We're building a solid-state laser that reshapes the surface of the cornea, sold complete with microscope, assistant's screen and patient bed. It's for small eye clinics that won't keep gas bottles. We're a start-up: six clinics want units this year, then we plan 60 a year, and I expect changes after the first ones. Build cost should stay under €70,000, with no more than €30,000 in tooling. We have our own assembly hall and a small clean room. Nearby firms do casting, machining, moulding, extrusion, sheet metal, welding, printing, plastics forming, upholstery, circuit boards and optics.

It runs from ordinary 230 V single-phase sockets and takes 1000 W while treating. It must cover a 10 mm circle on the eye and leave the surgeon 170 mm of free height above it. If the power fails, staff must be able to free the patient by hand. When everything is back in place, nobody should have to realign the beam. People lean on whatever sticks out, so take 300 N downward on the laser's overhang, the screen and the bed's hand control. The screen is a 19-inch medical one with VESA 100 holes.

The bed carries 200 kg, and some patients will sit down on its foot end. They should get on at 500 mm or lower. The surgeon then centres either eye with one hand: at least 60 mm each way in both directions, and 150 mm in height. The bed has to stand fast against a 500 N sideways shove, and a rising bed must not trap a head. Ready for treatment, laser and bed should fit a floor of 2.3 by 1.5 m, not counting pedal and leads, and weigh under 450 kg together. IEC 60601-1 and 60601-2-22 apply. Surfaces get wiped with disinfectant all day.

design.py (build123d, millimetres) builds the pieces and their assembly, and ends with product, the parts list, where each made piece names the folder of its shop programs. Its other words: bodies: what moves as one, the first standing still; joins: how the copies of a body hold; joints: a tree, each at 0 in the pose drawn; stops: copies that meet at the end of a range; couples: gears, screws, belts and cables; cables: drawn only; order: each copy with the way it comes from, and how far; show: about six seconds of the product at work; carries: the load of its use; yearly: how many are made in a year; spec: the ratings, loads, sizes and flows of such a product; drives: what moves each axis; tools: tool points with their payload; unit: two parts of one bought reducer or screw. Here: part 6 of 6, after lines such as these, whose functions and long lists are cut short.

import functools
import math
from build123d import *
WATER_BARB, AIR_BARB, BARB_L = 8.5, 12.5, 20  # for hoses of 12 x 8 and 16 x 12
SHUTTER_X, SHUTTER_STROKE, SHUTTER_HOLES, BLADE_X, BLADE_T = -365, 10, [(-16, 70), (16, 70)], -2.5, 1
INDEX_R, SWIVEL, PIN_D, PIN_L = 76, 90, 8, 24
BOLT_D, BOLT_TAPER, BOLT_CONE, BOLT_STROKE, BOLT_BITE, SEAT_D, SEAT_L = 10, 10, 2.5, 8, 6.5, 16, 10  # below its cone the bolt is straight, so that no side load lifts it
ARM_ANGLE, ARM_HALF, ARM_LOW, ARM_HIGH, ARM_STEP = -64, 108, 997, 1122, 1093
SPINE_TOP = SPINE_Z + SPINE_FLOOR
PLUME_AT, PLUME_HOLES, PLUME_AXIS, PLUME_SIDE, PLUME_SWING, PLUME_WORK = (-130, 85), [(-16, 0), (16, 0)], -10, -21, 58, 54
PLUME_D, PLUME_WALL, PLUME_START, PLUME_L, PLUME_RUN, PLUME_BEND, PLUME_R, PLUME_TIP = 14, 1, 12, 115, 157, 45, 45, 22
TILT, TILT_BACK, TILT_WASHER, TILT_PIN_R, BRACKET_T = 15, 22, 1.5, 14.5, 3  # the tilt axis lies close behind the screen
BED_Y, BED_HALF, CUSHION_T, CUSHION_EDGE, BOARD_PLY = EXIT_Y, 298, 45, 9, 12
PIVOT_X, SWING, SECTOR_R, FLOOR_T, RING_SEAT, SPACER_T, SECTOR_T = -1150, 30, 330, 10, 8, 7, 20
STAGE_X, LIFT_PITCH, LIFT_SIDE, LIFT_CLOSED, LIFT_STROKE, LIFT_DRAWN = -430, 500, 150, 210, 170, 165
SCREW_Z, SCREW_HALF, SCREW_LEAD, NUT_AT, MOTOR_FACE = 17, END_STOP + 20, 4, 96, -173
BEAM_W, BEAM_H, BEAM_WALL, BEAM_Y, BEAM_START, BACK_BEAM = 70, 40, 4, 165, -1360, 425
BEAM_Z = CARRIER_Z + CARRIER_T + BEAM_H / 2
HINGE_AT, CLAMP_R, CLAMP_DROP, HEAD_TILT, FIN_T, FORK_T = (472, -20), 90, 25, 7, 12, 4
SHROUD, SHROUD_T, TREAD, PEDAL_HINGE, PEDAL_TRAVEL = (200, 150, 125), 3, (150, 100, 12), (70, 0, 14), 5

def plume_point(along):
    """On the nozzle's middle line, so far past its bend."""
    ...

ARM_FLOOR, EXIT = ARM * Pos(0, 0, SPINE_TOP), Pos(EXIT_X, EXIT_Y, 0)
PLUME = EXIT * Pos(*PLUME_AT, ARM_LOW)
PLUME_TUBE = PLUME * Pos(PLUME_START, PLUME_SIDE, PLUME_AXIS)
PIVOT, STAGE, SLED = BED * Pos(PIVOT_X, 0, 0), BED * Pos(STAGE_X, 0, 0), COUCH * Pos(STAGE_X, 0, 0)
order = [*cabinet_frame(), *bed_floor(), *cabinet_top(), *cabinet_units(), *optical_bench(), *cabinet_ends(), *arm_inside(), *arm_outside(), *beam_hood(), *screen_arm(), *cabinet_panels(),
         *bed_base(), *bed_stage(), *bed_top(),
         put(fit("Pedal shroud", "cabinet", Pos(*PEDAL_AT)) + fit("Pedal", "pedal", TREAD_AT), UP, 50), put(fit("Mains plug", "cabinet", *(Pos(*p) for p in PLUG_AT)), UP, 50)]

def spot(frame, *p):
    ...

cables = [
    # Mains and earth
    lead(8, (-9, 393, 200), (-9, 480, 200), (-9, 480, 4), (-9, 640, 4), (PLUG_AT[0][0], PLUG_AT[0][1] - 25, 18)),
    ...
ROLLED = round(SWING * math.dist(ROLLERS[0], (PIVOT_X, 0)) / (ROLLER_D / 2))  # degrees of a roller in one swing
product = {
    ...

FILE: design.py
    "stops": [{"joint": name, "at": at, "between": pair} for name, ends, pair in (
        ("arm swivel", (-SWIVEL, 0), ["Arm buffer-1", "Column sleeve-1"]), ("bed swing", (-SWING, 0), ["Buffer-1", "Index sector-1"]),
        ("screen arm", (-180, 0), ["Pivot pin-1", "Pivot hub-1"]), ("screen swivel", (-90, 90), ["Pivot pin-2", "Pivot hub-2"]),
        ("screen tilt", (-TILT, TILT), ["Tilt pin-1", "Tilt bracket-1"]), ("head tilt", (-HEAD_TILT, HEAD_TILT), ["Star knob-1", "Head fin-1"])) for at in ends],
    "couples": [*({"follows": f"{axis} screw", "drive": f"bed {axis}", "ratio": -360 / SCREW_LEAD, "between": [f"Ball screw-{k}", f"Ball nut-{k}"], "unit": True} for k, axis in ((1, "x"), (2, "y"))),
                *({"follows": f"lift sleeve {k}", "drive": "bed z", "ratio": 0.5, "between": [f"Lift sleeve-{k}", f"Lift ram-{k}"], "unit": True} for k in (1, 2)),
                *({"follows": f"{name} lock", "drive": f"{name} release", "ratio": 1, "cable": True} for name in ("arm", "bed"))],
    "drives": [
        {"joint": "bed z", "by": ["Lift column-1", "Lift ram-1"], "rated": 6000, "peak": 6000, "speed": 8, "brake": True},
        {"joint": "bed x", "by": ["Gearmotor-1", "Gearmotor shaft-1"], "rated": 800, "peak": 1200, "speed": 20, "brake": True},
        {"joint": "bed y", "by": ["Gearmotor-2", "Gearmotor shaft-2"], "rated": 800, "peak": 1200, "speed": 20, "brake": True},
        {"joint": "scan 1", "by": ["Galvanometer-1", "Scan mirror-1"], "rated": 0.01, "peak": 0.04, "speed": 2000},
        {"joint": "scan 2", "by": ["Galvanometer-2", "Scan mirror-2"], "rated": 0.01, "peak": 0.04, "speed": 2000},
        {"joint": "shutter", "by": ["Shutter solenoid-1", "Shutter plunger-1"], "rated": 2, "peak": 4, "speed": 500},
        {"joint": "attenuator", "by": ["Rotation mount-1", "Rotation cell-1"], "rated": 0.05, "peak": 0.1, "speed": 25, "brake": True},
    ],
    "tools": [{"on": "Exit window-1", "at": spot(EXIT, 0, 0, ARM_LOW), "payload_kg": 0}, {"on": "Seat board-1", "at": spot(SLED, 0, 0, BEAM_Z + BEAM_H / 2 + CUSHION_T), "payload_kg": 200}],
    "carries": [{"on": ["Leg board-1", "Seat board-1", "Back board-1"], "newtons": 2000}],
    "cables": cables,
    "order": order,

    "show": [
        {"move": {"arm release": BOLT_STROKE, "bed release": BOLT_STROKE}, "seconds": 0.2},
        {"move": {"arm swivel": -60, "bed swing": -SWING, "roller 1": ROLLED, "roller 2": ROLLED, "bed z": -LIFT_DRAWN, "screen arm": -30, "screen swivel": 40}, "seconds": 1.5},
        {"move": {"arm swivel": 0, "bed swing": 0, "roller 1": 0, "roller 2": 0, "screen arm": 0, "screen swivel": 15, "screen tilt": -8, "head tilt": 5}, "seconds": 1.5},
        {"move": {"arm release": 0, "bed release": 0, "bed x": -40, "bed y": -40, "joystick.tilt": 10}, "seconds": 0.6},
        {"move": {"bed x": 34, "bed y": 32, "bed z": -70, "joystick.tilt": 0}, "seconds": 1},
        {"move": {"plume tube": PLUME_WORK, "attenuator": 25}, "seconds": 0.5},
        {"move": {"pedal": PEDAL_TRAVEL, "shutter": SHUTTER_STROKE}, "light": True, "seconds": 0.2},
        *({"move": {"scan 1": a, "scan 2": b}, "seconds": 0.2} for a, b in ((1, 0), (0, 1), (-1, 0), (0, -1))),
        {"move": {"pedal": 0, "shutter": 0, "scan 2": 0}, "seconds": 0.2},
    ],
    "spec": {"grams": 378000, "volts": 230, "watts": 1000, "mates": [["Screen-1", "VESA 100"]],
             "flows": [{"of": "air", "bar": 0.1, "in": spot(PLUME_TUBE, *plume_point(PLUME_TIP - 2), 0), "out": spot(PLUME, 0, 0, SPINE_TOP - ARM_LOW + BARB_L - 2), "bore": 9}]},
}
